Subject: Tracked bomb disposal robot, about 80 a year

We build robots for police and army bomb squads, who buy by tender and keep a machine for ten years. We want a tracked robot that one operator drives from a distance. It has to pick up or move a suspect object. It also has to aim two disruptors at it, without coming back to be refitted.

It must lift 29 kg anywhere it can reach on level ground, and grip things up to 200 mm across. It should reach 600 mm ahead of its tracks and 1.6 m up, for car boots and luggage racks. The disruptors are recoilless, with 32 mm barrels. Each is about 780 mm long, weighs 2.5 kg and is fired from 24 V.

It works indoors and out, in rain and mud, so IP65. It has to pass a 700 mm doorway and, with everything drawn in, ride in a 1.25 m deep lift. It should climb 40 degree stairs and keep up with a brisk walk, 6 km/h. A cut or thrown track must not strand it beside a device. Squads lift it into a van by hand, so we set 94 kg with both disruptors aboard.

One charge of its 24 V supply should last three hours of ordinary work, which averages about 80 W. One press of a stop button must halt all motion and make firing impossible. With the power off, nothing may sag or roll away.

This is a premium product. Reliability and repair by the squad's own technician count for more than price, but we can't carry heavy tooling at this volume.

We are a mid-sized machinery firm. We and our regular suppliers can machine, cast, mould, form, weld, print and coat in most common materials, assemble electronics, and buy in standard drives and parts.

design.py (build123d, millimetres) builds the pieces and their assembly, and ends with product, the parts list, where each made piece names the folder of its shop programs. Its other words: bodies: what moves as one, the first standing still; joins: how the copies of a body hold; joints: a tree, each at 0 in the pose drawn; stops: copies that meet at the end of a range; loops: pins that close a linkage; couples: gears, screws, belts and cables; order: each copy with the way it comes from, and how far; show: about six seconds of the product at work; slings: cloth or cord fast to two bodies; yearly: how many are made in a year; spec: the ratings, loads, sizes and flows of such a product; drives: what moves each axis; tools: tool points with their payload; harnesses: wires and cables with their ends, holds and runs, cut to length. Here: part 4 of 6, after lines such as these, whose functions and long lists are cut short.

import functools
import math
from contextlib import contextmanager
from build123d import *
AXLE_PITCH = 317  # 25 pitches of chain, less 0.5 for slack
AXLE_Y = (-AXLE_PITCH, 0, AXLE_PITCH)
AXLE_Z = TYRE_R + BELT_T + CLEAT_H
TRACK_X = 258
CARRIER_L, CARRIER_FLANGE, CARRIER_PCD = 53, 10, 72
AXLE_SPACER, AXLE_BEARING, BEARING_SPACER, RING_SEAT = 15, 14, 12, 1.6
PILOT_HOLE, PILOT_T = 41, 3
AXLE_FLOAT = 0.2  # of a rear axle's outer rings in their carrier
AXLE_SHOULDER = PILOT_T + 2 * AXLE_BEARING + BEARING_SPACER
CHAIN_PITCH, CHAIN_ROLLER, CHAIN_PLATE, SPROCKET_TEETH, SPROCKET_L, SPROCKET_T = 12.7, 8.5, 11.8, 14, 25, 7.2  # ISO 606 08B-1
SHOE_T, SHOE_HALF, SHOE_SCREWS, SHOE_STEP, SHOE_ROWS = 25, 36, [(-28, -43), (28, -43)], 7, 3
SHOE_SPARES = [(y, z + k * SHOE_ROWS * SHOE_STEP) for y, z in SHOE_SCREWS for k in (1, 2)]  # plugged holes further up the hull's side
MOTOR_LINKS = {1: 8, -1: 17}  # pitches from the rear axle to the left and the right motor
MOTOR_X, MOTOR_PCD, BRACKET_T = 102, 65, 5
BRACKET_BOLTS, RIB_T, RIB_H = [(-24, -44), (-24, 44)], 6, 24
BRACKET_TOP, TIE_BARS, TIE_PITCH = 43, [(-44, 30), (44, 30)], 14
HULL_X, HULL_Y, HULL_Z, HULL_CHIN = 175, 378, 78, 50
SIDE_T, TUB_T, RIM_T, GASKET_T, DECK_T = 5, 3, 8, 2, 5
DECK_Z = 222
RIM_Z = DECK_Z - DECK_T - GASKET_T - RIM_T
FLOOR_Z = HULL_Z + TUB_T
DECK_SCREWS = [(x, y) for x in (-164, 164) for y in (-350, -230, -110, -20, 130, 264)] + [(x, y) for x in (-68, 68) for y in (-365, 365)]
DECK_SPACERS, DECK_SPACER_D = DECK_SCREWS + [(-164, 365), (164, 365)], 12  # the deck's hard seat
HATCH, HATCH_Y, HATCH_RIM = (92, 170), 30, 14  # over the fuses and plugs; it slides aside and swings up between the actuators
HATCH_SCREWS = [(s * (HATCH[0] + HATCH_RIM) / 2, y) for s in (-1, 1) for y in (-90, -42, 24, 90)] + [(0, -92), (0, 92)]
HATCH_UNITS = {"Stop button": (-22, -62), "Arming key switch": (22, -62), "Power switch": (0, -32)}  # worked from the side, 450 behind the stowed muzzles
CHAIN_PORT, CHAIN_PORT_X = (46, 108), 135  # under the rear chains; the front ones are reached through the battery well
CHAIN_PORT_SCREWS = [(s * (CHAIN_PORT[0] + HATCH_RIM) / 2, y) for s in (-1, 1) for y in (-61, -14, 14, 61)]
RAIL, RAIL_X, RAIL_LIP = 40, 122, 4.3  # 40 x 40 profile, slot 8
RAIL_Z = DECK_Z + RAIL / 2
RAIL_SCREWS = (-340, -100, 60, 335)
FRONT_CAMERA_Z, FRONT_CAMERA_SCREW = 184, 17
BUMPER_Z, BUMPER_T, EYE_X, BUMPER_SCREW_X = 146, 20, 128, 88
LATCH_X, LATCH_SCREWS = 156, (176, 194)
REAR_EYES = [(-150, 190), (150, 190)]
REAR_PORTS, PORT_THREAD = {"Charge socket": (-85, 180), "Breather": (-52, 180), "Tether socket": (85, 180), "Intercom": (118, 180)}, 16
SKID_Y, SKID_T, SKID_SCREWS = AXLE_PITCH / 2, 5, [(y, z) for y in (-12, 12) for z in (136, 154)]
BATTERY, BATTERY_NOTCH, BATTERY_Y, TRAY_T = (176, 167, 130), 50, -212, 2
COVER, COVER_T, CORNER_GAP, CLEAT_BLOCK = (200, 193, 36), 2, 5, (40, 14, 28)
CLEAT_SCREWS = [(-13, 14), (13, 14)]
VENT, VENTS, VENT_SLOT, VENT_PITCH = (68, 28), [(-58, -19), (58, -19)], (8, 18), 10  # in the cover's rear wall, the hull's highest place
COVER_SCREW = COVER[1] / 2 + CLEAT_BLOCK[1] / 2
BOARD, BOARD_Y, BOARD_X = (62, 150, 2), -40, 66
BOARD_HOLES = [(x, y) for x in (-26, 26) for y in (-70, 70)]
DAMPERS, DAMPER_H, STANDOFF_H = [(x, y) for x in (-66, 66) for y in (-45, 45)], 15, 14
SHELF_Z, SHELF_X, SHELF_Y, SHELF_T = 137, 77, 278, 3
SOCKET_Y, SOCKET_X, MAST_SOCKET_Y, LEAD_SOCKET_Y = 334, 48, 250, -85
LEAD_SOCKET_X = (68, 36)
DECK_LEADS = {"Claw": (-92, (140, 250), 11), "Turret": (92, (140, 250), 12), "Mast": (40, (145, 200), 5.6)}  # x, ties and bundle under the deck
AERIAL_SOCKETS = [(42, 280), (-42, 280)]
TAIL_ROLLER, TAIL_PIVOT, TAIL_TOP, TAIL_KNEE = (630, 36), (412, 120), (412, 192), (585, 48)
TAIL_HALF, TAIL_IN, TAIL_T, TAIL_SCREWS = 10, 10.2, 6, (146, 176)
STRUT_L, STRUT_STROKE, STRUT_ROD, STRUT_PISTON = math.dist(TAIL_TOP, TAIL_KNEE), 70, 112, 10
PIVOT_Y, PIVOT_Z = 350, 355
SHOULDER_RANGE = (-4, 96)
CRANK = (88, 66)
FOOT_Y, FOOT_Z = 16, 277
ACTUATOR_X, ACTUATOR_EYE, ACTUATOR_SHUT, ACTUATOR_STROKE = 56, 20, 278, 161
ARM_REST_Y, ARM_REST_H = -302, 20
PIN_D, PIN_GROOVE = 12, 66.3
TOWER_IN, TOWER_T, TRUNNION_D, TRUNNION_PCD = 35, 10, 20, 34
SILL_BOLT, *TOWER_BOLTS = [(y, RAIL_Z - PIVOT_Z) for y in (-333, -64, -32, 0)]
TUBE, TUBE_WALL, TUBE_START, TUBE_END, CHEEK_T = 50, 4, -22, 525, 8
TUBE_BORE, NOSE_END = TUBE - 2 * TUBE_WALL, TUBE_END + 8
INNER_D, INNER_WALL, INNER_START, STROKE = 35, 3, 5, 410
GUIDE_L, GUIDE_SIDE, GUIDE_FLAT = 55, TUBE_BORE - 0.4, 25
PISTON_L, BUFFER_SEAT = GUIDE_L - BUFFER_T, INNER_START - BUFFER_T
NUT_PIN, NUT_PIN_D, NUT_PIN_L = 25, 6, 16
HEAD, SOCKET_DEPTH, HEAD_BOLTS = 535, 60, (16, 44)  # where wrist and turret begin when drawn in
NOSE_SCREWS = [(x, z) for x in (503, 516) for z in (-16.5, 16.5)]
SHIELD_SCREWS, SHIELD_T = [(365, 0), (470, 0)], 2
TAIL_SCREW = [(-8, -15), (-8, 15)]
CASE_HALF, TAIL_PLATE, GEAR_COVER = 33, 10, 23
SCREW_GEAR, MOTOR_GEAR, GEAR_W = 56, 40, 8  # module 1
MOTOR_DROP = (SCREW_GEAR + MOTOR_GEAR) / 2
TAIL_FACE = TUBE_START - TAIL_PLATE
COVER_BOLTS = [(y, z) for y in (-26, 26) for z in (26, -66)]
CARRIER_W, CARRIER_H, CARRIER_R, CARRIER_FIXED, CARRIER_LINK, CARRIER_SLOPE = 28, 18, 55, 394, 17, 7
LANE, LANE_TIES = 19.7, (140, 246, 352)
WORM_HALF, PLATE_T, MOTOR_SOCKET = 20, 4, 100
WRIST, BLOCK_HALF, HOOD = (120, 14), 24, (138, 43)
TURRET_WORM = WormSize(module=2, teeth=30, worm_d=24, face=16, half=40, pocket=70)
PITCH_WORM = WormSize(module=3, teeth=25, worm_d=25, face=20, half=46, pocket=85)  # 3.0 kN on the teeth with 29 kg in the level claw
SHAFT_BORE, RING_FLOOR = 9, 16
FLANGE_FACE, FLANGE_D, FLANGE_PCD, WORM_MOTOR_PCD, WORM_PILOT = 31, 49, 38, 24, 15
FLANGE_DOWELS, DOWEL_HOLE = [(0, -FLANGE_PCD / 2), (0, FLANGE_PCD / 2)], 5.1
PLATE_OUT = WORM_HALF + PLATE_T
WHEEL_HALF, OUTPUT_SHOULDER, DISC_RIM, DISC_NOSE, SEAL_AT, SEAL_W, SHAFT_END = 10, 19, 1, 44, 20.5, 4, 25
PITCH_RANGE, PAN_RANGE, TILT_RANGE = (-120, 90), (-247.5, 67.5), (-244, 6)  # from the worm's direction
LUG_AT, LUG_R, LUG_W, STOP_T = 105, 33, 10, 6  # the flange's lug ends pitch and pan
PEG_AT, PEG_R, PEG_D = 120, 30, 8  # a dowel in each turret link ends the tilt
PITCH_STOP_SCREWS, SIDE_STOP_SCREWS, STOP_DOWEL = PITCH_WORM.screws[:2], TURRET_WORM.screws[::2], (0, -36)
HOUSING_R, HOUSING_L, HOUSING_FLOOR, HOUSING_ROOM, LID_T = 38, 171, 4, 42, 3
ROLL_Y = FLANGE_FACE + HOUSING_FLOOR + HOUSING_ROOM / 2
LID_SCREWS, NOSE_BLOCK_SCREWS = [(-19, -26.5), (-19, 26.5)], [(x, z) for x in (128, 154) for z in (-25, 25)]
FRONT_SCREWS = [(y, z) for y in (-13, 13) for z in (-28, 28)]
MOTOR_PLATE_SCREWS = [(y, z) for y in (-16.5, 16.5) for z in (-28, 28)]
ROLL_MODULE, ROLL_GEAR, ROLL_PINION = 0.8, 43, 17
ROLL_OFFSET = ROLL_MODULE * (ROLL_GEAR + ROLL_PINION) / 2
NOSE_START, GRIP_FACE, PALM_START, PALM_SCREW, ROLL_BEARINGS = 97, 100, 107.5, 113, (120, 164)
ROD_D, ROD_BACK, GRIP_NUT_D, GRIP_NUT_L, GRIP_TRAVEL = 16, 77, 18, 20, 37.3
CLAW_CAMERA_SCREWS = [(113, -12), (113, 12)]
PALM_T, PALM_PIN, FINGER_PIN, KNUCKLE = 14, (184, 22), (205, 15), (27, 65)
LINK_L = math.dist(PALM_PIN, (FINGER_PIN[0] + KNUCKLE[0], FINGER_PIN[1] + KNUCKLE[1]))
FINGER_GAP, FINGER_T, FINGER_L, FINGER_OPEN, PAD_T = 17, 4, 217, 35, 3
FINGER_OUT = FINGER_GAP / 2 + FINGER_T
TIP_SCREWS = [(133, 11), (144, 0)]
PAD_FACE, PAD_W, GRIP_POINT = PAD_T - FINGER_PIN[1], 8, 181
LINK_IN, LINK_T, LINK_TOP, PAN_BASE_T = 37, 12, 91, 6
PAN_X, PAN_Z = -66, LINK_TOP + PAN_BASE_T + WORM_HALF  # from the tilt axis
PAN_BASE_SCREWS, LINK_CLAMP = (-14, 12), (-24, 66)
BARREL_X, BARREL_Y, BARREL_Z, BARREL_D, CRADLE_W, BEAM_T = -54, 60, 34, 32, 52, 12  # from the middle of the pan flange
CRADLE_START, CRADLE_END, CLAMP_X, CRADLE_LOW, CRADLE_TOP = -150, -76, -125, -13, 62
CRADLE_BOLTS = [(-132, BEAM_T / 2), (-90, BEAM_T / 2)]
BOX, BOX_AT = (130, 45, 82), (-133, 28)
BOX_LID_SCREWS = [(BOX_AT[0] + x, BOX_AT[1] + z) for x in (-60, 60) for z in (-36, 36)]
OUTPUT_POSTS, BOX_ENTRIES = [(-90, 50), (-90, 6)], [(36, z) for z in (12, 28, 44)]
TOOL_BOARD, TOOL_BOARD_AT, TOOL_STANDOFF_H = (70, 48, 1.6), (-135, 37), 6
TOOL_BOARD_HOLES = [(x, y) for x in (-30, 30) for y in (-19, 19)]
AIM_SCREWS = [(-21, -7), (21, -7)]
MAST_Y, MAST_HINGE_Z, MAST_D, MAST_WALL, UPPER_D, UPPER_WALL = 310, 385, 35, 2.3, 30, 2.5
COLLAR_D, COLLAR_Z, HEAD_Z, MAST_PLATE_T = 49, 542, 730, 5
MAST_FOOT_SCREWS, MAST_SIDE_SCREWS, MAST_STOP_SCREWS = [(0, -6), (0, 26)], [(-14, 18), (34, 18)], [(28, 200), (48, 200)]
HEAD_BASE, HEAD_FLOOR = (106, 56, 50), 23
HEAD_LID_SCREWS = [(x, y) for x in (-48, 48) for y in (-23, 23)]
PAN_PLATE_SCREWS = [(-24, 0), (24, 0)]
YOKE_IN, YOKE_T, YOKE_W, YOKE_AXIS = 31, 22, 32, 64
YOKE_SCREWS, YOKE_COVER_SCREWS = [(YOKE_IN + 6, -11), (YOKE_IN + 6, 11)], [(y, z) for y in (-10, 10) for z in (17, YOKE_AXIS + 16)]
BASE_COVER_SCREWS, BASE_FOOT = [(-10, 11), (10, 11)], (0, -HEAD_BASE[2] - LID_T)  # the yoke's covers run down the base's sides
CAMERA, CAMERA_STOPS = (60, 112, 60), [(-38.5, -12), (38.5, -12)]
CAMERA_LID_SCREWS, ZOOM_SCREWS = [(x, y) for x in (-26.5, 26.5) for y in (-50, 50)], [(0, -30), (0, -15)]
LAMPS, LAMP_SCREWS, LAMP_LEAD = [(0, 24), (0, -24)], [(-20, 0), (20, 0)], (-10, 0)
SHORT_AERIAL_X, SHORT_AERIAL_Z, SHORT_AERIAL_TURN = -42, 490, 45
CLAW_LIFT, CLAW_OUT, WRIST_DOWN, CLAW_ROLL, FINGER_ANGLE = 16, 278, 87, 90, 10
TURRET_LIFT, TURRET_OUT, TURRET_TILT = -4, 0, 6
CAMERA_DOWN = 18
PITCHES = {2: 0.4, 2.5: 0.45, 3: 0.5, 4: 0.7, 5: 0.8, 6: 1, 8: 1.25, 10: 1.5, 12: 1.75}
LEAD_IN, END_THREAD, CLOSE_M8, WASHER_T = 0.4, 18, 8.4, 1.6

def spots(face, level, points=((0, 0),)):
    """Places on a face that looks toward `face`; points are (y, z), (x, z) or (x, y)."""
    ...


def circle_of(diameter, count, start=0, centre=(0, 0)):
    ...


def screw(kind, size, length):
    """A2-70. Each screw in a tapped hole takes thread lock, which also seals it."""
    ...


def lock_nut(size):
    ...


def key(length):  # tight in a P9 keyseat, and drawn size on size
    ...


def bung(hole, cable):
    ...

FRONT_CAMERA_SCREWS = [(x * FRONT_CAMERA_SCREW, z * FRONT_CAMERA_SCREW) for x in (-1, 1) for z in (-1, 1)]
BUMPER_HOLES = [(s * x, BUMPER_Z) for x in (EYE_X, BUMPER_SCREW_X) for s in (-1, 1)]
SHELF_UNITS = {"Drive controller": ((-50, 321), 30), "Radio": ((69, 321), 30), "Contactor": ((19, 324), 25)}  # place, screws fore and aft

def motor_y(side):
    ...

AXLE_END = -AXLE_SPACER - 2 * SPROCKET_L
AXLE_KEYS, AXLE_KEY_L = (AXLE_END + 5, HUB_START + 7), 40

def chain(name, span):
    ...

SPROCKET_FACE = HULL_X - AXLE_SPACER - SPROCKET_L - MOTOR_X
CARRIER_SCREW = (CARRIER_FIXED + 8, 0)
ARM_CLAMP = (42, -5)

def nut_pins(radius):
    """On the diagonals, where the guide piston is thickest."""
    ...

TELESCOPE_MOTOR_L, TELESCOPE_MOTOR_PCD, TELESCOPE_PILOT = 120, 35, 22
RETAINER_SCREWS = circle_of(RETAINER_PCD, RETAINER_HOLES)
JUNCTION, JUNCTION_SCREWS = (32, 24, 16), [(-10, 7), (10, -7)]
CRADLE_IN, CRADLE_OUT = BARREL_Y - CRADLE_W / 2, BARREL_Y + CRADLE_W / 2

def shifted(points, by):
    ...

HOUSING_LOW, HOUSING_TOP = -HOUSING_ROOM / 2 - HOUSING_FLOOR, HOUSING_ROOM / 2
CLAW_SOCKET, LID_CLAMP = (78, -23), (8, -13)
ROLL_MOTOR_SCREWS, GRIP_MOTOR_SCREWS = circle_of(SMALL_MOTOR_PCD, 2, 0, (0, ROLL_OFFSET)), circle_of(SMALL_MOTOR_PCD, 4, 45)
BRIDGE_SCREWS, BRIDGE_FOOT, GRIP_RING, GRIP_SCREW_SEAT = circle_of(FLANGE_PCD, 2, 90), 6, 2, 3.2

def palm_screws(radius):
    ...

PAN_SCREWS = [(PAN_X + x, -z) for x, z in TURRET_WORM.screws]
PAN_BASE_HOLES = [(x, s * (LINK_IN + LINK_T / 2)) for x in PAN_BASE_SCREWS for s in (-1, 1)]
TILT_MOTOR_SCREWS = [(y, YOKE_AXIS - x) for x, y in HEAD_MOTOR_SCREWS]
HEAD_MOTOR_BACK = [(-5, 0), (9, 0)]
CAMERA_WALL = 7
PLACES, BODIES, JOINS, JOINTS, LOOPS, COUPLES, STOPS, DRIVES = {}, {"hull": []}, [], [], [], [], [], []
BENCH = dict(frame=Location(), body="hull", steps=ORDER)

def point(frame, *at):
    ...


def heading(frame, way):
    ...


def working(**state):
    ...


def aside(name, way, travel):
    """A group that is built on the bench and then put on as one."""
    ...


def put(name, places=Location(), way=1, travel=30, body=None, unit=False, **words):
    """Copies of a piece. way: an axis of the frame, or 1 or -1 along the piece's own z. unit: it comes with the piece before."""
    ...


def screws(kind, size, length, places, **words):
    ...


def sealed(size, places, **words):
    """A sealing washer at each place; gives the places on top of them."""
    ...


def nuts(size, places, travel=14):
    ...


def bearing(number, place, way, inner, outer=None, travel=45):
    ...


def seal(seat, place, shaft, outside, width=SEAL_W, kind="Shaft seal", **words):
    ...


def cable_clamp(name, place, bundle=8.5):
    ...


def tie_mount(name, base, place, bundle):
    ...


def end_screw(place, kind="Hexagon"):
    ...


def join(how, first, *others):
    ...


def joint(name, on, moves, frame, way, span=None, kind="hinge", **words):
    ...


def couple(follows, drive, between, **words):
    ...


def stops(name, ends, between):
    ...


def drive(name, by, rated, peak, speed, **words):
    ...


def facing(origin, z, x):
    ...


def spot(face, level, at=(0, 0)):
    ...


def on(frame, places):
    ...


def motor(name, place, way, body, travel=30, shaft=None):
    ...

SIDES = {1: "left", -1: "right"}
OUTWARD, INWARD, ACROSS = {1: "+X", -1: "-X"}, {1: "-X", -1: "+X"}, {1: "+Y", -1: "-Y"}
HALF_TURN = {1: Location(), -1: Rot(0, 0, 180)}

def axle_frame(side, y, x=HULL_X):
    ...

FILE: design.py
def fit_drive(side):
    name, wheels = SIDES[side], {}
    rows = (Pos(0, 0, -AXLE_SPACER), Pos(0, 0, -AXLE_SPACER - SPROCKET_L))
    for where, y in zip(("front", "middle", "rear"), AXLE_Y):
        axle = f"{name} {where} wheel"
        joint(axle, "hull", axle, Pos(side * TRACK_X, y, AXLE_Z), "+X")
        with working(frame=axle_frame(side, y), body=axle):
            with aside(f"{name} {where} carrier", "+Z", 80):
                carrier = put("Axle carrier", body="hull")
                bearing("6204", Pos(0, 0, AXLE_SHOULDER - AXLE_BEARING), -1, axle, "hull")
                put("Bearing spacer", Pos(0, 0, PILOT_T + AXLE_BEARING), -1, 35)
                if where == "rear":  # both its chains pull forward, on a self-aligning roller bearing (DIN 635-1) packed with grease
                    put("Outer ring spacer", Pos(0, 0, PILOT_T + AXLE_BEARING + AXLE_FLOAT), -1, 35, "hull")
                bearing("20204" if where == "rear" else "6204", Pos(0, 0, PILOT_T), -1, axle, "hull")
                put("Carrier pilot", way=-1, body="hull")
                shaft = put("Axle", travel=130)
                seal(carrier, Pos(0, 0, CARRIER_L - 7), 25, 35, 7, travel=70, body="hull")
                put("Carrier O-ring", Pos(0, 0, RING_SEAT / 2), -1, 70, "hull")
            inside = dict(body="hull", path=[[-40 * side, 0, 0], [0, 0, 120]])
            screws("Button", 6, 16, sealed(6, spots("-Z", -SIDE_T, circle_of(CARRIER_PCD, 4, 45)), **inside), **inside)
            put("Axle spacer", Pos(0, 0, -AXLE_SPACER), path=[[-70 * side, 0, 0], [0, 0, 100]])
            lift, inward = heading(BENCH["frame"], (8, 0, 0)), heading(BENCH["frame"], (0, 0, -60))
            join("press", shaft, put(key(AXLE_KEY_L), Pos(0, 0, AXLE_KEYS[0]), path=[lift, inward, [0, 0, 100]]), put(key(AXLE_KEY_L), Pos(0, 0, AXLE_KEYS[1]), "+X", 8))
            outer = put("Sprocket spacer", rows[1], -1, 55) if where == "front" else put("Sprocket", rows[0], -1, 55)
            wheels[where] = (outer, put("Sprocket", rows[1], -1))
            end_screw(spot("-Z", AXLE_END))
    for y, count in ((SKID_Y, 1), (-SKID_Y, 2)):  # the front chain runs further in, on the second of two shoes
        with working(frame=Pos(side * (HULL_X - SIDE_T), y, AXLE_Z) * HALF_TURN[side]):
            for k in range(count):
                put("Chain shoe", Pos(-k * SHOE_T, 0, 0), path=[[0, 0, 15], [-20 * side, 0, 0], [0, 0, 100]])
            screws("Cap", 5, count * SHOE_T + SIDE_T, spots("-X", -count * SHOE_T, SHOE_SCREWS), path=[[-(count * SHOE_T + 8) * side, 0, 0], [0, 0, 100]])
            screws("Set", 5, SIDE_T, spots("+X", SIDE_T, SHOE_SPARES))
    rotor = f"{name} drive motor"
    joint(rotor, "hull", rotor, Pos(side * MOTOR_X, motor_y(side), AXLE_Z), "+X")
    with working(frame=Pos(side * MOTOR_X, motor_y(side), AXLE_Z) * HALF_TURN[side]):
        with aside(rotor, "+Z", 150):
            put("Motor bracket")
            unit = motor("Drive motor", spot("+X", 0), -1, rotor, 45)
            screws("Cap", 6, 16, spots("+X", BRACKET_T, circle_of(MOTOR_PCD, 4, 45)))
            with working(body=rotor):
                pinion = put("Sprocket", spot("+X", SPROCKET_FACE))
                end_screw(spot("+X", SPROCKET_FACE), "Button")
        screws("Button", 8, 25, sealed(8, spots("-Z", HULL_Z - AXLE_Z, BRACKET_BOLTS)))
        for x, y in BRACKET_BOLTS:
            seat, past_motor = Pos(x, y, FLOOR_Z + BRACKET_T - AXLE_Z), [[0, 0, 24], [0, math.copysign(8, side * y), 0], [0, 0, 110]]
            put("Washer M8", seat, path=past_motor)
            put(lock_nut(8), seat * Pos(0, 0, WASHER_T), path=past_motor)
        put("Tie bar", [Pos(0, y, 0) for y, _ in TIE_BARS], "+Z", 60)
        screws("Button", 3, 8, spots("+X", BRACKET_T, TIE_BARS))
    drive(f"{name} rear wheel", unit, 30, 68, 900, brake=True)  # the peak is what the controller's 60 A give
    return wheels, pinion


def fit_chains(side, wheels, pinion):
    name = SIDES[side]
    planes = [HULL_X - AXLE_SPACER - row * SPROCKET_L - SPROCKET_T / 2 for row in (0, 1)]
    lay = lambda kind, span, y, row: put(chain(kind, span), axle_frame(side, y, planes[row]), in_place="threaded")
    couple(f"{name} middle wheel", f"{name} rear wheel", [wheels["middle"][0], wheels["rear"][0]], belt=lay("Axle chain", AXLE_PITCH, 0, 0))
    couple(f"{name} front wheel", f"{name} middle wheel", [wheels["front"][1], wheels["middle"][1]], belt=lay("Axle chain", AXLE_PITCH, -AXLE_PITCH, 1))
    couple(f"{name} drive motor", f"{name} rear wheel", [pinion, wheels["rear"][1]], belt=lay(f"{name.title()} motor chain", MOTOR_LINKS[side] * CHAIN_PITCH, motor_y(side), 1))
    with working(frame=spot("-Z", HULL_Z, (side * CHAIN_PORT_X, SKID_Y))):
        put("Chain port gasket")
        put("Chain port cover", Pos(0, 0, GASKET_T))
        screws("Button", 4, 8, spots("+Z", GASKET_T + COVER_T, CHAIN_PORT_SCREWS))


TRAY_Z = FLOOR_Z + DAMPER_H
BOARD_Z = TRAY_Z + SHELF_T + STANDOFF_H


def fit_electrics():
    with working(frame=Pos(0, BOARD_Y, 0)):
        put("Tray damper", spots("+Z", FLOOR_Z, DAMPERS), travel=140)
        screws("Button", 4, 10, sealed(4, spots("-Z", HULL_Z, DAMPERS)))
        put("Board tray", Pos(0, 0, TRAY_Z), travel=130)
        screws("Button", 4, 8, spots("+Z", TRAY_Z + SHELF_T, DAMPERS))
        holes = [(k * BOARD_X + x, y) for k in (-1, 0, 1) for x, y in BOARD_HOLES]
        put("Standoff", spots("+Z", TRAY_Z + SHELF_T, holes), travel=130)
        put("Main board", Pos(0, 0, BOARD_Z), travel=120)
        put("Arm board", [Pos(s * BOARD_X, 0, BOARD_Z) for s in (-1, 1)], travel=120)
        screws("Button", 3, 8, spots("+Z", BOARD_Z + BOARD[2], holes))
    for name, ((x, y), half) in SHELF_UNITS.items():
        put(name, Pos(x, y, SHELF_Z), travel=120)
        screws("Button", 3, 8, spots("+Z", SHELF_Z + 3, [(x, y - half), (x, y + half)]))
    for name, at in REAR_PORTS.items():
        put(name, spot("+Y", HULL_Y, at))
        put("Panel nut", spot("-Y", HULL_Y - TUB_T, at), path=[[0, -22, 0], [0, 0, 80]])
    for name, y in (("front", -60), ("rear", 60)):
        tie_mount(f"{name} floor", "Hull tub-1", Pos(100, BATTERY_Y + y, FLOOR_Z) * Rot(0, 0, 90), 4)
    front = spot("-Y", -HULL_Y, (0, FRONT_CAMERA_Z))
    put("Front camera", front, travel=40)
    screws("Button", 3, 8, on(front, spots("+Z", 3, FRONT_CAMERA_SCREWS)))


def fit_hull_fittings():
    put("Bumper", Pos(0, -HULL_Y, BUMPER_Z), "-Y")
    put("Tow eye", spots("-Y", -HULL_Y - BUMPER_T, BUMPER_HOLES[:2]), travel=40)
    screws("Button", 8, 35, spots("-Y", -HULL_Y - BUMPER_T, BUMPER_HOLES[2:]))
    nuts(8, sealed(8, spots("+Y", TUB_T - HULL_Y, BUMPER_HOLES), travel=45), 45)
    put("Rear tow eye", [place * Rot(0, 0, 90) for place in spots("+Y", HULL_Y, REAR_EYES)])
    for place in spots("-Y", HULL_Y - TUB_T, REAR_EYES):
        inside = [[0, -30, 0], [-math.copysign(20, place.position.X), 0, 0], [0, 0, 60]]
        put(lock_nut(8), sealed(8, [place], path=inside), path=inside)


def fit_tail():
    """The gas spring holds the rollers down with 100 N, and gives until the robot stands 46 degrees nose up."""
    out = TAIL_IN + TAIL_T
    lean = Rot(math.degrees(math.atan2(TAIL_KNEE[0] - TAIL_TOP[0], TAIL_TOP[1] - TAIL_KNEE[1])), 0, 0)
    knee, top = Pos(0, *TAIL_KNEE) * lean, Pos(0, *TAIL_TOP) * lean
    with aside("anti-flip bar", "+Y", 40):
        put("Tail bracket")
        strut = [put("Gas spring tube", knee, "+Y", 40, "tail spring tube"), put("Gas spring rod", top, body="tail spring rod", unit=True)]
        put("Strut screw", spot("+X", TAIL_HALF, TAIL_TOP), travel=35)
        nuts(6, spots("-X", -TAIL_HALF, [TAIL_TOP]))
        with working(body="tail"):
            put("Tail sleeve", spots("+X", -TAIL_IN, [TAIL_PIVOT, TAIL_KNEE]))
            put("Tail arm", Pos(TAIL_IN, 0, 0), "+X")
            put("Tail arm", Pos(-out, 0, 0), "-X")
            screws("Button", 8, 45, spots("+X", out, [TAIL_PIVOT, TAIL_KNEE]))
            nuts(8, spots("-X", -out, [TAIL_PIVOT, TAIL_KNEE]))
            axle = put("Tail axle", spot("+X", 0, TAIL_ROLLER), travel=70)
            for side, name in SIDES.items():
                put("Tail roller", spot(OUTWARD[side], side * (out + 0.3), TAIL_ROLLER), travel=35, body=f"{name} tail roller")
                joint(f"{name} tail roller", "tail", f"{name} tail roller", Pos(side * (out + 12), *TAIL_ROLLER), "+X")
                join("snap", put("Pin clip", spot(OUTWARD[side], side * (out + 24.6), TAIL_ROLLER), "-Y", 20), axle)
    inside = [[0, -45, 0], [0, 0, 90]]
    screws("Button", 8, 20, sealed(8, spots("-Y", HULL_Y - TUB_T - RIB_T, [(0, z) for z in TAIL_SCREWS]), path=inside), path=inside)
    a, b = math.dist(TAIL_PIVOT, TAIL_TOP), math.dist(TAIL_PIVOT, TAIL_KNEE)
    spread = lambda length: math.degrees(math.acos((a * a + b * b - length * length) / (2 * a * b)))
    swing = (0, round(spread(STRUT_L) - spread(STRUT_L - STRUT_STROKE), 2))
    joint("tail", "hull", "tail", Pos(0, *TAIL_PIVOT), "+X", swing, holds_by=strut)
    joint("tail spring rod", "hull", "tail spring rod", top, "+X", (-1, swing[1]))
    joint("tail spring tube", "tail spring rod", "tail spring tube", knee * Pos(0, 0, 128), "+Z", (0, STRUT_STROKE), "slide")
    LOOPS.append({"between": ["tail spring tube", "tail"], "at": point(knee), "axis": [1, 0, 0]})
    stops("tail", swing, strut)


def fit_deck():
    put("Deck gasket", Pos(0, 0, RIM_Z + RIM_T))
    put("Deck spacer", spots("+Z", RIM_Z + RIM_T, DECK_SPACERS))
    with aside("deck", "+Z", 60):
        put("Deck", Pos(0, 0, DECK_Z))
        for x in (-RAIL_X, RAIL_X):
            put("Rail", Pos(x, 0, RAIL_Z))
            for y in RAIL_SCREWS:
                put("Slot nut", spot("-Z", DECK_Z + RAIL_LIP, (x, y)), "+Y", HULL_Y + 15 - y)
            screws("Button", 8, 18, sealed(8, spots("-Z", DECK_Z - DECK_T, [(x, y) for y in RAIL_SCREWS])))
            put("Slot nut", spot("+Z", DECK_Z + RAIL - RAIL_LIP, (x, ARM_REST_Y)), "-Y", HULL_Y + 15 + ARM_REST_Y)
            put("Arm rest" if x > 0 else "Claw arm rest", Pos(x, ARM_REST_Y, DECK_Z + RAIL))
            screws("Button", 8, 16, Pos(x, ARM_REST_Y, DECK_Z + RAIL + 5))
            for s in SIDES:
                put("Rail cap", spot(ACROSS[s], s * HULL_Y, (x, RAIL_Z)))
                screws("Button", 8, 16, spot(ACROSS[s], s * (HULL_Y + PLATE_T), (x, RAIL_Z)))
        put("Mast foot", Pos(0, MAST_Y, DECK_Z))
        screws("Button", 8, 18, sealed(8, spots("-Z", DECK_Z - DECK_T, shifted(MAST_FOOT_SCREWS, (0, MAST_Y)))))
        screws("Button", 5, 40, spots("-Z", DECK_Z - DECK_T, [(0, BATTERY_Y + s * COVER_SCREW) for s in SIDES]))  # they stay in, as studs for the cover
        put("Arm socket", spots("+Z", DECK_Z, [(s * SOCKET_X, SOCKET_Y) for s in (-1, 1)]))
        put("Module socket", spots("+Z", DECK_Z, [(s * x, LEAD_SOCKET_Y) for s in (-1, 1) for x in LEAD_SOCKET_X] + [(0, MAST_SOCKET_Y)]))
        put("Aerial socket", spots("+Z", DECK_Z, AERIAL_SOCKETS))
        for name, (x, ys, bundle) in DECK_LEADS.items():
            for k, y in enumerate(ys):
                tie_mount(f"{name} deck {k}", "Deck-1", facing((x, y, DECK_Z - DECK_T), "-Z", "+Y"), bundle)
    screws("Button", 6, 16, sealed(6, spots("+Z", DECK_Z, DECK_SCREWS)))
    with working(frame=Pos(0, HATCH_Y, DECK_Z)):
        put("Hatch gasket")
        with aside("hatch", "+Z", 45):
            put("Hatch", Pos(0, 0, GASKET_T))
            for name, at in HATCH_UNITS.items():
                put(name, spot("+Z", GASKET_T + COVER_T, at))
                put("Panel nut", spot("-Z", GASKET_T, at))
        screws("Button", 4, 10, spots("+Z", GASKET_T + COVER_T, HATCH_SCREWS))
    put("Battery", Pos(0, BATTERY_Y, FLOOR_Z + TRAY_T), travel=190)
    with working(frame=Pos(0, BATTERY_Y, DECK_Z)):
        join("glue", put("Cover gasket", travel=50), "Deck-1")
        with aside("battery cover", "+Z", 60):
            corners = [(a * (COVER[0] - CORNER_GAP) / 2, b * (COVER[1] - CORNER_GAP) / 2) for a in SIDES for b in SIDES]
            join("weld", put("Battery cover", Pos(0, 0, GASKET_T + COVER[2])), *put("Cover corner", spots("+Z", GASKET_T + COVER[2], corners), travel=40))
            join("glue", "Battery cover-1", *put("Battery vent", spots("-Y", COVER[1] / 2 - COVER_T, shifted(VENTS, (0, GASKET_T + COVER[2])))))
            for s in SIDES:
                put("Cover cleat", Pos(0, s * COVER_SCREW, 0), ACROSS[s])
                screws("Button", 4, 25, spots(ACROSS[-s], s * (COVER[1] / 2 - COVER_T), CLEAT_SCREWS))
                nuts(4, spots(ACROSS[s], s * (COVER[1] / 2 + CLEAT_BLOCK[1]), CLEAT_SCREWS))
        nuts(5, spots("+Z", CLEAT_BLOCK[2], [(0, s * COVER_SCREW) for s in SIDES]))
    put("Deck latch", [Pos(s * LATCH_X, -HULL_Y, 0) for s in SIDES], "-Y")
    screws("Button", 3, 5, spots("-Y", -HULL_Y - 2, [(s * LATCH_X, z) for s in SIDES for z in LATCH_SCREWS]))


def arm_frame(side, lift):
    return Pos(side * RAIL_X, PIVOT_Y, PIVOT_Z) * Rot(0, 0, -90) * Rot(0, -lift, 0)


def build_telescope(name, out):
    arm, slide, lead, rotor = f"{name} arm", f"{name} inner arm", f"{name} lead screw", f"{name} telescope motor"
    frame = BENCH["frame"]
    tube = put("Outer tube")
    cheeks = [put("Cheek", Pos(0, y, 0), way) for y, way in ((TUBE / 2, "+Y"), (-TUBE / 2 - CHEEK_T, "-Y"))]
    join("weld", tube, *cheeks)
    for s, cheek in zip(SIDES, cheeks):
        join("press", put("Shoulder bush", spot(ACROSS[s], s * (TUBE / 2 + CHEEK_T))), cheek)
    axis = facing((TAIL_FACE, 0, 0), "+X", "-Z")
    with aside(f"{name} slide", "-X", 640 + out), working(frame=frame * Pos(out, 0, 0), body=slide):
        inner = put("Inner tube")
        nut = put("Lead nut", way="-X", travel=480)
        spindle = put("Lead screw", Pos(-out, 0, 0) * axis, body=lead, unit=True)
        piston = put("Guide piston", way="+X", travel=600)
        join("press", inner, *put("Nut pin", nut_pins(GUIDE_FLAT - NUT_PIN_L - 0.3), travel=20))
        front_buffer = put("Telescope buffer", Pos(INNER_START + PISTON_L, 0, 0), "+X", 600)
        join("press", inner, front_buffer)
    nose = put("Nose bush", way="+X", travel=140 + out)
    seal(nose, spot("+X", NOSE_END - SEAL_W), INNER_D, 42, kind="Rod wiper", travel=80 + out)
    with aside(f"{name} tail block", "-X", 65):
        block = put("Tail block")
        rear_buffer = put("Telescope buffer", Pos(BUFFER_SEAT, 0, 0), "+X")
        join("glue", rear_buffer, block)
    for s in SIDES:
        screws("Button", 4, 12, spots(ACROSS[s], s * TUBE / 2, NOSE_SCREWS))
    screws("Button", 5, 12, spots("+Z", TUBE / 2, TAIL_SCREW) + spots("-Z", -TUBE / 2, TAIL_SCREW))
    for z in (8, 0):
        bearing("7001", axis * Pos(0, 0, z), -1, lead)
    put("Bearing retainer", way="-X")
    screws("Button", 4, 10, spots("-X", TAIL_FACE - LID_T, RETAINER_SCREWS))
    mesh = facing((TUBE_START, 0, -MOTOR_DROP), "-X", "+Z")
    unit = put("Telescope motor", mesh, -1), put("Telescope motor shaft", mesh * Rot(0, 0, 180 / MOTOR_GEAR), body=rotor, unit=True)
    screws("Button", 4, 16, spots("-X", TAIL_FACE, circle_of(TELESCOPE_MOTOR_PCD, 4, 45, (0, -MOTOR_DROP))))
    pinion = put("Motor gear", mesh * Rot(0, 0, 180 / MOTOR_GEAR) * Pos(0, 0, 16), body=rotor)
    join("glue", pinion, unit[1])  # retaining compound; the flat carries the torque
    wheel = put("Screw gear", axis * Pos(0, 0, -GEAR_W - 6), -1, body=lead)
    put("Thin nut M10", spot("-X", TAIL_FACE - GEAR_W - 6), body=lead)
    put("Gear cover", way="-X")
    screws("Button", 4, 30, spots("-X", TAIL_FACE - GEAR_COVER, COVER_BOLTS))
    for s in SIDES:
        put("Side shield", Pos(0, s * TUBE / 2 - SHIELD_T * (s < 0), 0), ACROSS[s])
        screws("Button", 3, 5, spots(ACROSS[s], s * (TUBE / 2 + SHIELD_T), SHIELD_SCREWS))
    cable_clamp(arm, Pos(*ARM_CLAMP, TUBE / 2), 13)
    for k, x in enumerate(LANE_TIES):
        tie_mount(f"{arm} {k}", tube, Pos(x, LANE, TUBE / 2), 10)
    tie_mount(f"{arm} side", tube, facing((180, -TUBE / 2, 0), "-Y", "-Z"), 6)
    tie_mount(f"{arm} chain", tube, Pos(CARRIER_FIXED + 23, 0, TUBE / 2) * HALF_TURN[-1], 10)
    telescope = f"{name} telescope"
    joint(telescope, arm, slide, frame * Pos(TUBE_END, 0, 0), "+X", (-out, STROKE - out), "slide")
    joint(lead, arm, lead, frame * axis, "+Z")
    joint(rotor, arm, rotor, frame * mesh, "-Z")
    couple(lead, telescope, [spindle, nut], ratio=-360 / 4, unit=True)
    couple(rotor, lead, [pinion, wheel], ratio=-SCREW_GEAR / MOTOR_GEAR)
    stops(telescope, [-out], (piston, rear_buffer))
    stops(telescope, [STROKE - out], (front_buffer, nose))
    drive(telescope, unit, 1800, 2800, 20, brake=True)


def clip_pin(pin):
    for s in SIDES:
        join("snap", put("Pin clip", facing((0, s * PIN_GROOVE, 0), ACROSS[s], "-Z"), "+Z", 18), pin)


def fit_arm(name, side, lift, out):
    frame, arm, shoulder = arm_frame(side, lift), f"{name} arm", f"{name} shoulder"
    level = Pos(side * RAIL_X, PIVOT_Y, PIVOT_Z)
    with working(frame=level):
        for s in SIDES:
            put("Sill", Pos(RAIL / 2 if s > 0 else -TOWER_IN, 0, 0), "+Z", 45)
        screws("Cap", 8, 80, spots(INWARD[side], -side * TOWER_IN, [SILL_BOLT]))
        nuts(8, spots(OUTWARD[side], side * TOWER_IN, [SILL_BOLT]))
        with aside(arm, "+Z", 300):
            with working(frame=frame, body=arm):
                build_telescope(name, out)
            for s in SIDES:
                put("Tower", Pos(TOWER_IN if s > 0 else -TOWER_IN - TOWER_T, 0, 0), OUTWARD[s])
                face = facing((s * (TOWER_IN + TOWER_T), 0, 0), OUTWARD[s], ACROSS[s])
                put("Trunnion", face)
                screws("Button", 5, 12, on(face, spots("+Z", PLATE_T, circle_of(TRUNNION_PCD, 3, 90))))
        screws("Cap", 8, 100, spots(OUTWARD[side], side * (TOWER_IN + TOWER_T), TOWER_BOLTS))
        nuts(8, spots(INWARD[side], -side * (TOWER_IN + TOWER_T), TOWER_BOLTS), 12)
    joint(shoulder, "hull", arm, frame, "-Y", [end - lift for end in SHOULDER_RANGE])
    foot, crank = Pos(side * RAIL_X, FOOT_Y, FOOT_Z) * Rot(0, 0, -90), frame * Pos(CRANK[0], 0, CRANK[1])
    with working(frame=foot):
        lower = put("Actuator pin", spot("+Y", 0), ACROSS[side], 95)
        put("Foot collar", [spot(ACROSS[s], s * TOWER_IN) for s in SIDES], travel=40)
    with working(frame=crank, body=arm):
        put("Crank spacer", spot("+Y", 0.2 - TUBE / 2), "+Z", 40)
        upper = put("Actuator pin", spot("+Y", 0), ACROSS[side], 110)
        put("Crank collar", [spot(ACROSS[s], s * (TUBE / 2 + CHEEK_T)) for s in SIDES], travel=40)
    reach = crank.position - foot.position
    for s in (side, -side):
        title = f"{name} {'outer' if s == side else 'inner'} actuator"
        base = Plane(foot.position + Vector(s * ACTUATOR_X, 0, 0), x_dir=Vector(1, 0, 0).cross(reach), z_dir=reach).location
        eye = base * Pos(0, 0, reach.length)
        housing = put("Actuator housing", base, body=title, path=[[26 * s, 0, 0], [10 * s, -60, 40], [0, 0, 300]])
        put("Actuator tube", base, body=title, unit=True)
        rod = put("Actuator rod", eye, body=title + " rod", unit=True)
        joint(title, "hull", title, base, "+Y", (-15, 15))
        joint(title + " rod", title, title + " rod", base * Pos(0, 0, 240), "+Z", (ACTUATOR_SHUT - reach.length, ACTUATOR_SHUT + ACTUATOR_STROKE - reach.length), "slide")
        LOOPS.append({"between": [title + " rod", arm], "at": point(eye), "axis": [1, 0, 0]})
    with working(frame=foot):
        clip_pin(lower)
    with working(frame=crank, body=arm):
        clip_pin(upper)
    drive(shoulder, (housing, rod), 560, 700, 5, brake=True)


WORM_PIECES = {TURRET_WORM: dict(case="Worm case", disc="Bearing disc", worm="Worm", wheel="Worm wheel", motor="Worm motor", plate="Wrist plate", hood="Wrist hood"),
               PITCH_WORM: dict(case="Pitch case", disc="Pitch bearing disc", worm="Pitch worm", wheel="Pitch worm wheel", motor="Wrist motor", plate="Pitch plate", hood="Pitch hood")}


def fit_worm(name, on_body, moves, span, turn, size):
    """Worm and motor, for a wheel whose key stands turned by that angle from the worm."""
    frame, rotor, kind, wheel = BENCH["frame"], f"{name} worm", WORM_PIECES[size]["motor"], WORM_PIECES[size]["wheel"]
    axis = facing((0, 0, size.centres), "+X", "-Z")
    phase = Rot(0, 0, -turn * size.teeth)
    worm = put(WORM_PIECES[size]["worm"], axis * phase, travel=2 * size.half + 5, body=rotor)
    BENCH["steps"][-1].update(lead=size.lead, at=point(frame * axis))
    bearing("7002", axis * Pos(0, 0, size.bearing), 1, rotor)
    bearing("7002", axis * Pos(0, 0, -size.bearing - 9), -1, rotor)
    put("Worm cap", spot("+X", size.half, (0, size.centres)))
    screws("Countersunk", 4, 12, spots("+X", size.half + PLATE_T, size.cap_screws))
    with aside(f"{name} motor", "-X", 30):
        flange = spot("-X", -size.half, (0, size.centres))
        put("Motor flange", flange)
        face = axis * Pos(0, 0, -size.half - PLATE_T)
        unit = put(kind, face, -1), put(kind + " shaft", face * phase, body=rotor, unit=True)
        screws("Button", 3, 8, on(flange, spots("-Z", 0.4, circle_of(WORM_MOTOR_PCD, 4))))
    screws("Countersunk", 4, 12, spots("-X", -size.half - PLATE_T, size.cap_screws))
    joint(name, on_body, moves, frame, "-Y", span)
    joint(rotor, on_body, rotor, frame * axis, "+Z")
    drive(name, unit, *{"Worm motor": (75, 120), "Wrist motor": (120, 180)}[kind], 15, brake=True)
    couple(rotor, name, [worm, f"{wheel}-{len(PLACES[wheel])}"], ratio=size.teeth)


WHEEL_AXIS = facing((0, 0, 0), "+Y", "+Z")


def fit_worm_wheel(name, moves, turn, size, plate=None, plate_at=None):
    """The shaft is built up with its outer plate, disc, bearing and wheel, and goes in from the output side."""
    axis, back, own = Rot(0, turn, 0) * WHEEL_AXIS, spot("-Y", 0), WORM_PIECES[size]
    put(own["case"])
    with aside(f"{name} shaft", "+Y", 60 if plate else 120):
        shaft = put("Flange shaft" if plate else "Tilt shaft", axis, body=moves)
        if plate:
            join("press", shaft, *put("Flange dowel", on(axis, spots("+Z", SHAFT_END, FLANGE_DOWELS)), travel=10, body=moves))
            put(plate, plate_at, "-Y", 55)
            with aside(f"{name} disc", "-Y", 55):
                seal(put(own["disc"], axis), axis * Pos(0, 0, SEAL_AT), 24, 32)
            bearing("6904", axis * Pos(0, 0, WHEEL_HALF), -1, moves)
        for s in SIDES:
            join("press", shaft, put("Wheel key" if plate else key(2 * WHEEL_HALF), axis * HALF_TURN[s] * Pos(0, 0, -WHEEL_HALF), body=moves, path=[heading(BENCH["frame"] * axis, (10 * s, 0, 0))]))
        put(own["wheel"], axis, -1, 100, moves)
        if not plate:
            bearing("6904", axis * Pos(0, 0, WHEEL_HALF), 1, moves, travel=85)
            seal(put(own["disc"], axis, 1, 85), axis * Pos(0, 0, SEAL_AT), 24, 32)
    bearing("6904", back * Pos(0, 0, WHEEL_HALF), 1, moves, travel=85)
    inner = put(own["disc"], back, 1, 85)
    if plate:
        join("snap", put("Circlip 20", back * Pos(0, 0, OUTPUT_SHOULDER + 0.05), body=moves, travel=8), shaft)
    seal(inner, back * Pos(0, 0, SEAL_AT), 20 if plate else 24, 32)
    return shaft


def fit_stop(kind, holes, side=1, size=TURRET_WORM):
    """A stop lies under two of the four screws of a worm case's plate."""
    stop = put(kind, Pos(0, PLATE_OUT if side > 0 else -PLATE_OUT - STOP_T, 0), ACROSS[side], 35)
    screws("Button" if kind == "Tilt stop" else "Countersunk", 5, 20, spots(ACROSS[side], side * (PLATE_OUT + STOP_T), holes))
    screws("Button", 5, 12, spots(ACROSS[side], side * PLATE_OUT, [at for at in size.screws if at not in holes]))
    return stop


def bolt_to_tube():
    screws("Button", 8, 60, spots("+Y", PLATE_OUT, [(x, 0) for x in HEAD_BOLTS]))
    nuts(8, spots("-Y", -PLATE_OUT, [(x, 0) for x in HEAD_BOLTS]))


def finger_pins(angle):
    """Where the finger's pivot and its knuckle lie when it stands open by that angle."""
    reach = Vector(*KNUCKLE).rotate(Axis.Z, angle)
    across = FINGER_PIN[1] + reach.Y
    along = PALM_PIN[0] + math.sqrt(LINK_L ** 2 - (across - PALM_PIN[1]) ** 2)
    return (along - reach.X, FINGER_PIN[1]), (along, across)


def finger_screw(at):
    put("Finger screw", spot("+Y", FINGER_OUT, at), travel=38)
    nuts(5, spots("-Y", -FINGER_OUT, [at]))


CLAW_ARM, TURRET_ARM = arm_frame(-1, CLAW_LIFT), arm_frame(1, TURRET_LIFT)
WRIST_FRAME = CLAW_ARM * Pos(HEAD + CLAW_OUT, 0, 0)
PITCH_FRAME = WRIST_FRAME * Pos(WRIST[0], 0, WRIST[1])
HAND_FRAME = PITCH_FRAME * Rot(0, WRIST_DOWN, 0) * Pos(0, ROLL_Y, 0)
PALM_FRAME = HAND_FRAME * Rot(CLAW_ROLL, 0, 0)
TURRET_FRAME = TURRET_ARM * Pos(HEAD + TURRET_OUT, 0, 0)
TILT_FRAME = TURRET_FRAME * Pos(WRIST[0], 0, WRIST[1]) * Rot(0, -TURRET_TILT, 0)
PAN_FRAME = TILT_FRAME * Pos(PAN_X, 0, PAN_Z + FLANGE_FACE)
BOX_FRAME = PAN_FRAME * Pos(0, CRADLE_OUT, 0)


GRIP_PIVOT, GRIP_KNUCKLE = finger_pins(FINGER_ANGLE)


def build_roll_drive():
    axis = Rot(CLAW_ROLL, 0, 0) * spot("+X", 0)
    block = put("Roll block")
    join("press", block, bearing("6805", spot("+X", ROLL_BEARINGS[0]), 1, "palm", travel=55)[0])
    put("Roll spacer", spot("+X", ROLL_BEARINGS[0] + 7), travel=50, body="palm")
    join("press", block, bearing("6805", spot("+X", ROLL_BEARINGS[1]), 1, "palm")[0])
    seal(put("Claw front plate", Pos(HOUSING_L, 0, 0), "+X"), spot("+X", HOUSING_L), 28, 35)
    screws("Countersunk", 4, 10, spots("+X", HOUSING_L + SEAL_W, FRONT_SCREWS))
    with working(body="palm"):
        with aside("palm", "+X", 75):
            palm = put("Palm", axis)
            with aside("push rod", "-X", 115), working(body="crosshead"):
                put("Push rod", axis * Pos(0, 0, GRIP_PIVOT[0]))
                nut = put("Grip nut", axis * Pos(0, 0, GRIP_PIVOT[0] - ROD_BACK), -1)
            seal(palm, axis * Pos(0, 0, PALM_PIN[0] + PALM_T / 2 - 3), ROD_D, 22, 3, "Rod wiper", travel=40)
        with aside("grip drive", "-X", 75):
            wheel = put("Palm gear", axis * Pos(0, 0, GRIP_FACE))
            grip = motor("Grip motor", axis * Pos(0, 0, GRIP_FACE), -1, "grip spindle", 72, "Grip spindle")
            put(screw("Cap", 3, 10), on(axis, spots("+Z", PALM_START - GRIP_SCREW_SEAT, GRIP_MOTOR_SCREWS)), travel=75)
        put("Dog screw", on(axis, palm_screws(17.5)))
    face = spot("+X", NOSE_START - LID_T, (0, ROLL_OFFSET))
    mesh = face * Rot(0, 0, 90 + (90 - CLAW_ROLL) * ROLL_GEAR / ROLL_PINION)
    with aside("roll motor", "-X", 100):
        put("Claw motor plate")
        roll = put("Roll motor", face, -1), put("Roll motor shaft", mesh, body="roll motor", unit=True)
        screws("Button", 3, 8, spots("+X", NOSE_START, ROLL_MOTOR_SCREWS))
        pinion = put("Roll pinion", mesh * Pos(0, 0, 6), body="roll motor")
    join("glue", pinion, roll[1])
    screws("Button", 3, 8, spots("-X", NOSE_START - LID_T, MOTOR_PLATE_SCREWS))
    shut = FINGER_PIN[0] - GRIP_PIVOT[0]
    joint("claw roll", "hand", "palm", HAND_FRAME * Pos(HOUSING_L - 10, 0, 0), "+X")
    joint("roll motor", "hand", "roll motor", HAND_FRAME * face, "+Z")
    joint("grip spindle", "palm", "grip spindle", HAND_FRAME * Pos(GRIP_FACE, 0, 0), "+X")
    joint("grip", "palm", "crosshead", PALM_FRAME * Pos(PALM_PIN[0], 0, 0), "+X", (shut, shut + GRIP_TRAVEL), "slide")
    stops("grip", [shut + GRIP_TRAVEL], (nut, palm))
    couple("roll motor", "claw roll", [pinion, wheel], ratio=-ROLL_GEAR / ROLL_PINION)
    couple("grip spindle", "grip", [grip[1], nut], ratio=-360 / PITCHES[8])
    drive("claw roll", roll, 8, 12, 120, brake=True)  # the brake holds 19 N m at the palm
    drive("grip", grip, 3000, 3700, 4.2)

def fit_fingers():
    pivot, knuckle = GRIP_PIVOT, GRIP_KNUCKLE
    with working(body="crosshead"):
        head = put("Crosshead", Pos(pivot[0], 0, 0), "+X")
        join("press", put("Crosshead pin", spot("+Y", -8, (pivot[0], 0))), head)
    lean = math.degrees(math.atan2(knuckle[1] - PALM_PIN[1], knuckle[0] - PALM_PIN[0]))
    for turn, name in ((0, "right"), (180, "left")):
        half, link, finger = PALM_FRAME * Rot(turn, 0, 0), f"{name} finger link", f"{name} finger"
        root, frame = Pos(PALM_PIN[0], 0, PALM_PIN[1]), half * Pos(pivot[0], 0, pivot[1]) * Rot(0, -FINGER_ANGLE, 0)
        with working(frame=half, body="palm"):
            put("Finger link", root * Rot(0, -lean, 0), "+Z", body=link)
            finger_screw(PALM_PIN)
        with working(frame=frame, body=finger):
            put("Finger plate", Pos(0, FINGER_GAP / 2, 0), "+Y")
            put("Finger plate", Pos(0, -FINGER_OUT, 0), "-Y")
            finger_screw((0, 0))
            finger_screw(KNUCKLE)
            tip = put("Finger tip", way="+X", travel=35)
            screws("Button", 4, 30, spots("+Y", FINGER_OUT, TIP_SCREWS))
            nuts(4, spots("-Y", -FINGER_OUT, TIP_SCREWS))
            join("glue", tip, *put("Finger pad", [Pos(0, y, 0) for y in (0.5 - FINGER_OUT, FINGER_OUT - PAD_W - 0.5)], "-Z", 12))
        joint(link, "palm", link, half * root, "-Y", (-10, 10))
        joint(finger, "crosshead", finger, frame, "-Y", (-FINGER_ANGLE - 1, FINGER_OPEN - FINGER_ANGLE + 1))
        LOOPS.append({"between": [link, finger], "at": point(half, knuckle[0], 0, knuckle[1]), "axis": heading(half, "+Y")})


def fit_wrist(frame, name, on_body, moves, span, turn, size):
    """The worm box at the end of either arm."""
    back, span = Pos(-WRIST[0], 0, -WRIST[1]), [end + turn for end in span]
    own, flanged, junction = WORM_PIECES[size], size is PITCH_WORM, Pos(size.junction, 0, size.roof)
    plate = (own["plate"], back * Pos(0, WORM_HALF, 0))
    with working(frame=frame, body=on_body):
        with aside(f"{name} box", "+X", 70), working(frame=frame * back.inverse()):
            shaft = fit_worm_wheel(name, moves, turn, size, *plate * flanged)
            fit_worm(name, on_body, moves, span, turn, size)
            if not flanged:
                put(*plate, "+Y", 40)
            put("Wrist block", back, "-Y", 50)
            put(own["hood"], back, "-Y", 50)
            put(own["plate"], back * Pos(0, -PLATE_OUT, 0), "-Y", 40)
            if flanged:
                stop = fit_stop("Pitch stop", PITCH_STOP_SCREWS, size=size)
                join("press", stop, put("Flange dowel", spot("+Y", WORM_HALF, STOP_DOWEL)))
                screws("Button", 5, 12, spots("-Y", -PLATE_OUT, size.screws))
                stops(name, span, (shaft, stop))
            else:
                pair_of_stops = [fit_stop("Tilt stop", SIDE_STOP_SCREWS, s) for s in SIDES]
                stops(name, span, ("Tilt dowel-1", pair_of_stops[0]))
            for s in SIDES:
                screws("Button", 4, 10, on(back, spots(ACROSS[s], s * PLATE_OUT, size.hood_screws)))
        bolt_to_tube()
        put("Cable junction", junction)
        screws("Button", 3, 20, on(junction, spots("+Z", JUNCTION[2], JUNCTION_SCREWS)))


def fit_claw():
    fit_wrist(WRIST_FRAME, "wrist pitch", "claw inner arm", "hand", PITCH_RANGE, WRIST_DOWN, PITCH_WORM)
    with working(frame=HAND_FRAME, body="hand"):
        join("press", put("Shaft plug", spot("-Y", -ROLL_Y - SHAFT_END), travel=12), "Flange shaft-1")
        put("Claw housing", way="+Y", travel=20)
        screws("Button", 5, 10, spots("+Y", -HOUSING_TOP, circle_of(FLANGE_PCD, 2, 30) + circle_of(FLANGE_PCD, 2, -30)))
        with aside("grip slip ring", "+Y", 45):
            join("glue", put("Ring bridge"), motor("Slip ring case", spot("+X", GRIP_RING), 1, "palm", 30, "Slip ring rotor")[0])
        screws("Button", 5, 16, spots("+Y", BRIDGE_FOOT - HOUSING_TOP, BRIDGE_SCREWS))
        with aside("roll drive", "+Y", 50):
            build_roll_drive()
        screws("Button", 4, 10, spots("-Y", HOUSING_LOW, NOSE_BLOCK_SCREWS))
        with aside("claw lid", "+Y", 20):
            put("Claw lid", Pos(0, HOUSING_TOP, 0))
            put("Claw camera", Pos(0, HOUSING_TOP + LID_T, 0), "+Y")
            screws("Button", 4, 10, spots("-Y", HOUSING_TOP, CLAW_CAMERA_SCREWS))
            put("Claw socket", spot("+Y", HOUSING_TOP + LID_T, CLAW_SOCKET))
        screws("Button", 4, 10, spots("+Y", HOUSING_TOP + LID_T, LID_SCREWS + NOSE_BLOCK_SCREWS))
        cable_clamp("hand", facing((LID_CLAMP[0], HOUSING_TOP + LID_T, LID_CLAMP[1]), "+Y", "-X"))
    with working(frame=PALM_FRAME):
        fit_fingers()


def fit_cradles():
    join("glue", motor("Slip ring case", spot("-Z", RING_FLOOR - FLANGE_FACE), -1, "turret", 40, "Slip ring rotor")[0], f"Flange shaft-{len(PLACES['Flange shaft'])}")
    beam = put("Turret beam")
    join("press", beam, put(bung(16, 6.3), Pos(0, 0, BEAM_T)))
    tie_mount("beam", beam, Pos(-100, 20, BEAM_T), 5)
    screws("Cap", 5, 18, spots("+Z", BEAM_T, circle_of(FLANGE_PCD, 6, 30)))
    for s in SIDES:
        cradle = Pos(0, s * BARREL_Y, 0)
        put("Cradle", cradle, ACROSS[s])
        put("Aiming camera", cradle * Pos(CRADLE_START, 0, 0), "-X")
        screws("Button", 4, 10, on(cradle, spots("-X", CRADLE_START - 4, AIM_SCREWS)))
    screws("Cap", 6, 65, spots("-Y", -CRADLE_OUT, CRADLE_BOLTS))
    with working(frame=BOX_FRAME):
        box = put("Junction box", way="+Y")
        screws("Cap", 6, 65, spots("+Y", LID_T, CRADLE_BOLTS))
        for at, cable in zip(BOX_ENTRIES, (4, 4, 6.3)):
            join("press", box, put(bung(10, cable), spot("-X", BOX_AT[0] - BOX[0] / 2, at), travel=8))
        with working(frame=BOX_FRAME * facing((TOOL_BOARD_AT[0], LID_T, TOOL_BOARD_AT[1]), "+Y", "-X")):
            put("Short standoff", spots("+Z", 0, TOOL_BOARD_HOLES), travel=50)
            put("Tool board", Pos(0, 0, TOOL_STANDOFF_H), travel=45)
            screws("Button", 3, 5, spots("+Z", TOOL_STANDOFF_H + TOOL_BOARD[2], TOOL_BOARD_HOLES))
        with aside("junction lid", "+Y", 30):
            put("Junction lid", Pos(0, BOX[1], 0))
            put("Tool socket", spots("+Y", BOX[1] + LID_T, OUTPUT_POSTS))
        screws("Button", 4, 10, spots("+Y", BOX[1] + LID_T, BOX_LID_SCREWS))


def fit_turret():
    """Tilt and pan have their whole ranges only with the arm raised and run out; stowed, the turret meets the mast and the deck."""
    fit_wrist(TURRET_FRAME, "turret tilt", "turret inner arm", "turret", TILT_RANGE, -TURRET_TILT, TURRET_WORM)
    case = facing((PAN_X, 0, PAN_Z), "-Y", "+X")
    with working(frame=TILT_FRAME, body="turret"):
        for s in SIDES:
            put("Tilt spacer", spot(ACROSS[s], s * OUTPUT_SHOULDER), travel=40)
            put("Link key", WHEEL_AXIS * Pos(0, 0, s * (LINK_IN + LINK_T / 2)), "+Z", 10)
            link = put("Turret link", Pos(0, s * (LINK_IN + LINK_T / 2), 0), ACROSS[s])
            join("press", link, *put("Tilt dowel", spots(ACROSS[s], s * (PLATE_OUT + 1), circle_of(2 * PEG_R, 1, PEG_AT))))
            end_screw(spot(ACROSS[s], s * (LINK_IN + LINK_T)), "Button")
        cable_clamp("turret", facing((LINK_CLAMP[0], LINK_IN + LINK_T, LINK_CLAMP[1]), "+Y", "-X"), 11)
        with aside("pan drive", "+Z", 40):
            with working(frame=TILT_FRAME * case):
                shaft = fit_worm_wheel("turret pan", "cradles", 0, TURRET_WORM, "Pan top plate", case.inverse() * Pos(0, 0, PAN_Z + WORM_HALF))
                fit_worm("turret pan", "turret", "cradles", PAN_RANGE, 0, TURRET_WORM)
                stops("turret pan", PAN_RANGE, (shaft, fit_stop("Pan stop", SIDE_STOP_SCREWS)))
            put("Pan base", Pos(0, 0, LINK_TOP), "-Z")
            screws("Countersunk", 5, 16, spots("-Z", LINK_TOP, PAN_SCREWS))
        screws("Button", 6, 16, spots("+Z", LINK_TOP + PAN_BASE_T, PAN_BASE_HOLES))
    with working(frame=PAN_FRAME, body="cradles"):
        fit_cradles()
        for s in SIDES:
            bore = spot("+X", BARREL_X, (s * BARREL_Y, BARREL_Z))
            put("Disruptor barrel", bore, travel=640)
            put("Disruptor breech", bore, unit=True)
            put("Clamp knob", Pos(CLAMP_X, s * BARREL_Y, BARREL_Z + BARREL_D / 2))


def fit_carrier(name, frame, out, size):
    with working(frame=frame, body=f"{name} arm"):
        put(f"{name.title()} cable chain", in_place="threaded")
        screws("Button", 3, 5, spots("+Z", TUBE / 2 + 2, [CARRIER_SCREW]))
        screws("Button", 3, 5, spots("+Z", size.roof + 2, [(HEAD + out + size.chain_end - 8, 0)]), body=f"{name} inner arm")


MAST_FRAME, HEAD_FRAME = Pos(0, MAST_Y, 0), Pos(0, MAST_Y, HEAD_Z)
AERIAL_CLAMP = Pos(0, 0, SHORT_AERIAL_Z) * Rot(0, 0, SHORT_AERIAL_TURN)
YOKE_FRAME = HEAD_FRAME * Pos(0, 0, HEAD_BASE[2] + 2 * LID_T)
CAMERA_FRAME = YOKE_FRAME * Pos(0, 0, YOKE_AXIS) * Rot(CAMERA_DOWN, 0, 0)


def build_yoke():
    put("Head lid", Pos(0, 0, -LID_T))
    tilted = Pos(0, 0, YOKE_AXIS) * Rot(CAMERA_DOWN, 0, 0)
    face, mesh = [facing((ROLL_OFFSET, 0, -LID_T - 15), "-Z", way) for way in ("+Y", "+X")]
    arms = put("Yoke arm", list(HALF_TURN.values()))
    seal(arms[0], spot("-X", YOKE_IN + 2.5, (0, YOKE_AXIS)), 6, 12, 2, travel=10)
    screws("Countersunk", 3, 8, spots("-Z", -LID_T, [(s * x, y) for x, y in YOKE_SCREWS for s in SIDES]))
    pan_unit = put("Head motor", face), put("Head motor shaft", mesh, body="camera pan motor", unit=True)
    screws("Countersunk", 3, 8, spots("+Z", 0, [(ROLL_OFFSET, x) for x, _ in HEAD_MOTOR_BACK]))
    pinion = put("Roll pinion", mesh * Pos(0, 0, 3), body="camera pan motor")
    join("glue", pinion, pan_unit[1])
    with working(frame=CAMERA_FRAME, body="camera"), aside("camera housing", "+Z", 70):
        housing = put("Camera housing")
        put("Zoom camera", travel=60)
        screws("Button", 3, 8, spots("-Z", -CAMERA[2] / 2, ZOOM_SCREWS))
        join("glue", put("Camera window", spot("-Y", -CAMERA[1] / 2)), housing)
        for place in spots("-Y", -CAMERA[1] / 2, LAMPS):
            put("Camera lamp", place)
            screws("Button", 3, 8, on(place, spots("+Z", 2, LAMP_SCREWS)))
        heads = screws("Cap", 3, 6, spots("-X", -CAMERA[0] / 2, CAMERA_STOPS))
    join("press", put("Camera pivot", spot("-X", -CAMERA[0] / 2, (0, YOKE_AXIS)), body="camera"), housing)
    tilt_unit = (put("Head motor", facing((YOKE_IN + LID_T, 0, YOKE_AXIS), "-X", "-Z"), -1),
                 put("Head motor shaft", tilted * facing((YOKE_IN + LID_T, 0, 0), "-X", "-Z"), body="camera", unit=True))
    screws("Button", 3, 8, spots("+X", YOKE_IN + LID_T + 5, TILT_MOTOR_SCREWS))
    with working(frame=CAMERA_FRAME, body="camera"):
        put(screw("Set", 3, 6), spot("-Z", -8.4, (CAMERA[0] / 2 - CAMERA_WALL / 2, 0)), travel=29)
        put("Camera lid", Pos(0, 0, CAMERA[2] / 2))
        screws("Button", 3, 8, spots("+Z", CAMERA[2] / 2 + COVER_T, CAMERA_LID_SCREWS))
    joint("camera pan", "mast", "camera head", HEAD_FRAME * Pos(0, 0, 12), "+Z")
    joint("camera pan motor", "camera head", "camera pan motor", YOKE_FRAME * face, "-Z")
    span = (CAMERA_DOWN - 45, CAMERA_DOWN + 45)
    joint("camera tilt", "camera head", "camera", CAMERA_FRAME, "-X", span)
    for at, head in zip(span, heads):
        stops("camera tilt", [at], (head, arms[1]))
    couple("camera pan motor", "camera pan", [pinion, "Roll gear-1"], ratio=ROLL_GEAR / ROLL_PINION)
    # Neither has a brake: the motors' worms lock themselves
    drive("camera pan", pan_unit, 1.1, 2, 47, brake=True)
    drive("camera tilt", tilt_unit, 0.5, 1, 120, brake=True)


def build_camera_head():
    down = facing((0, 0, 0), "-Z", "+X")
    base = put("Head base", Pos(0, 0, LID_T))
    join("press", base, bearing("6804", Pos(0, 0, LID_T + 14), -1, "mast")[0])
    put("Pan spacer", Pos(0, 0, LID_T + 7), -1, body="mast")
    join("press", base, bearing("6804", Pos(0, 0, LID_T), -1, "mast")[0])
    seal(put("Head bearing plate", way=-1), spot("-Z", LID_T), 22, 28)
    screws("Button", 4, 10, spots("-Z", LID_T - SEAL_W, PAN_PLATE_SCREWS))
    with working(body="mast"):
        spigot = put("Pan spigot", down, travel=45)
        gear_top = LID_T + 21 + GEAR_W + 3
        put("Roll gear", down * Pos(0, 0, -gear_top), -1, 35)
        join("snap", put("Circlip 20", Pos(0, 0, gear_top + 0.05)), spigot)
        join("glue", motor("Slip ring case", Pos(0, 0, gear_top - 1), 1, "camera head", 40, "Slip ring rotor")[0], spigot)
    with working(frame=YOKE_FRAME):
        with aside("camera yoke", "+Z", 35):
            build_yoke()
        screws("Button", 3, 8, spots("+Z", 0, HEAD_LID_SCREWS))
        for s, turn in HALF_TURN.items():
            put("Yoke cover", turn * Pos(YOKE_IN + YOKE_T, 0, 0), OUTWARD[s])
            screws("Button", 3, 8, on(turn, spots("+X", YOKE_IN + YOKE_T + COVER_T, YOKE_COVER_SCREWS + shifted(BASE_COVER_SCREWS, BASE_FOOT))))
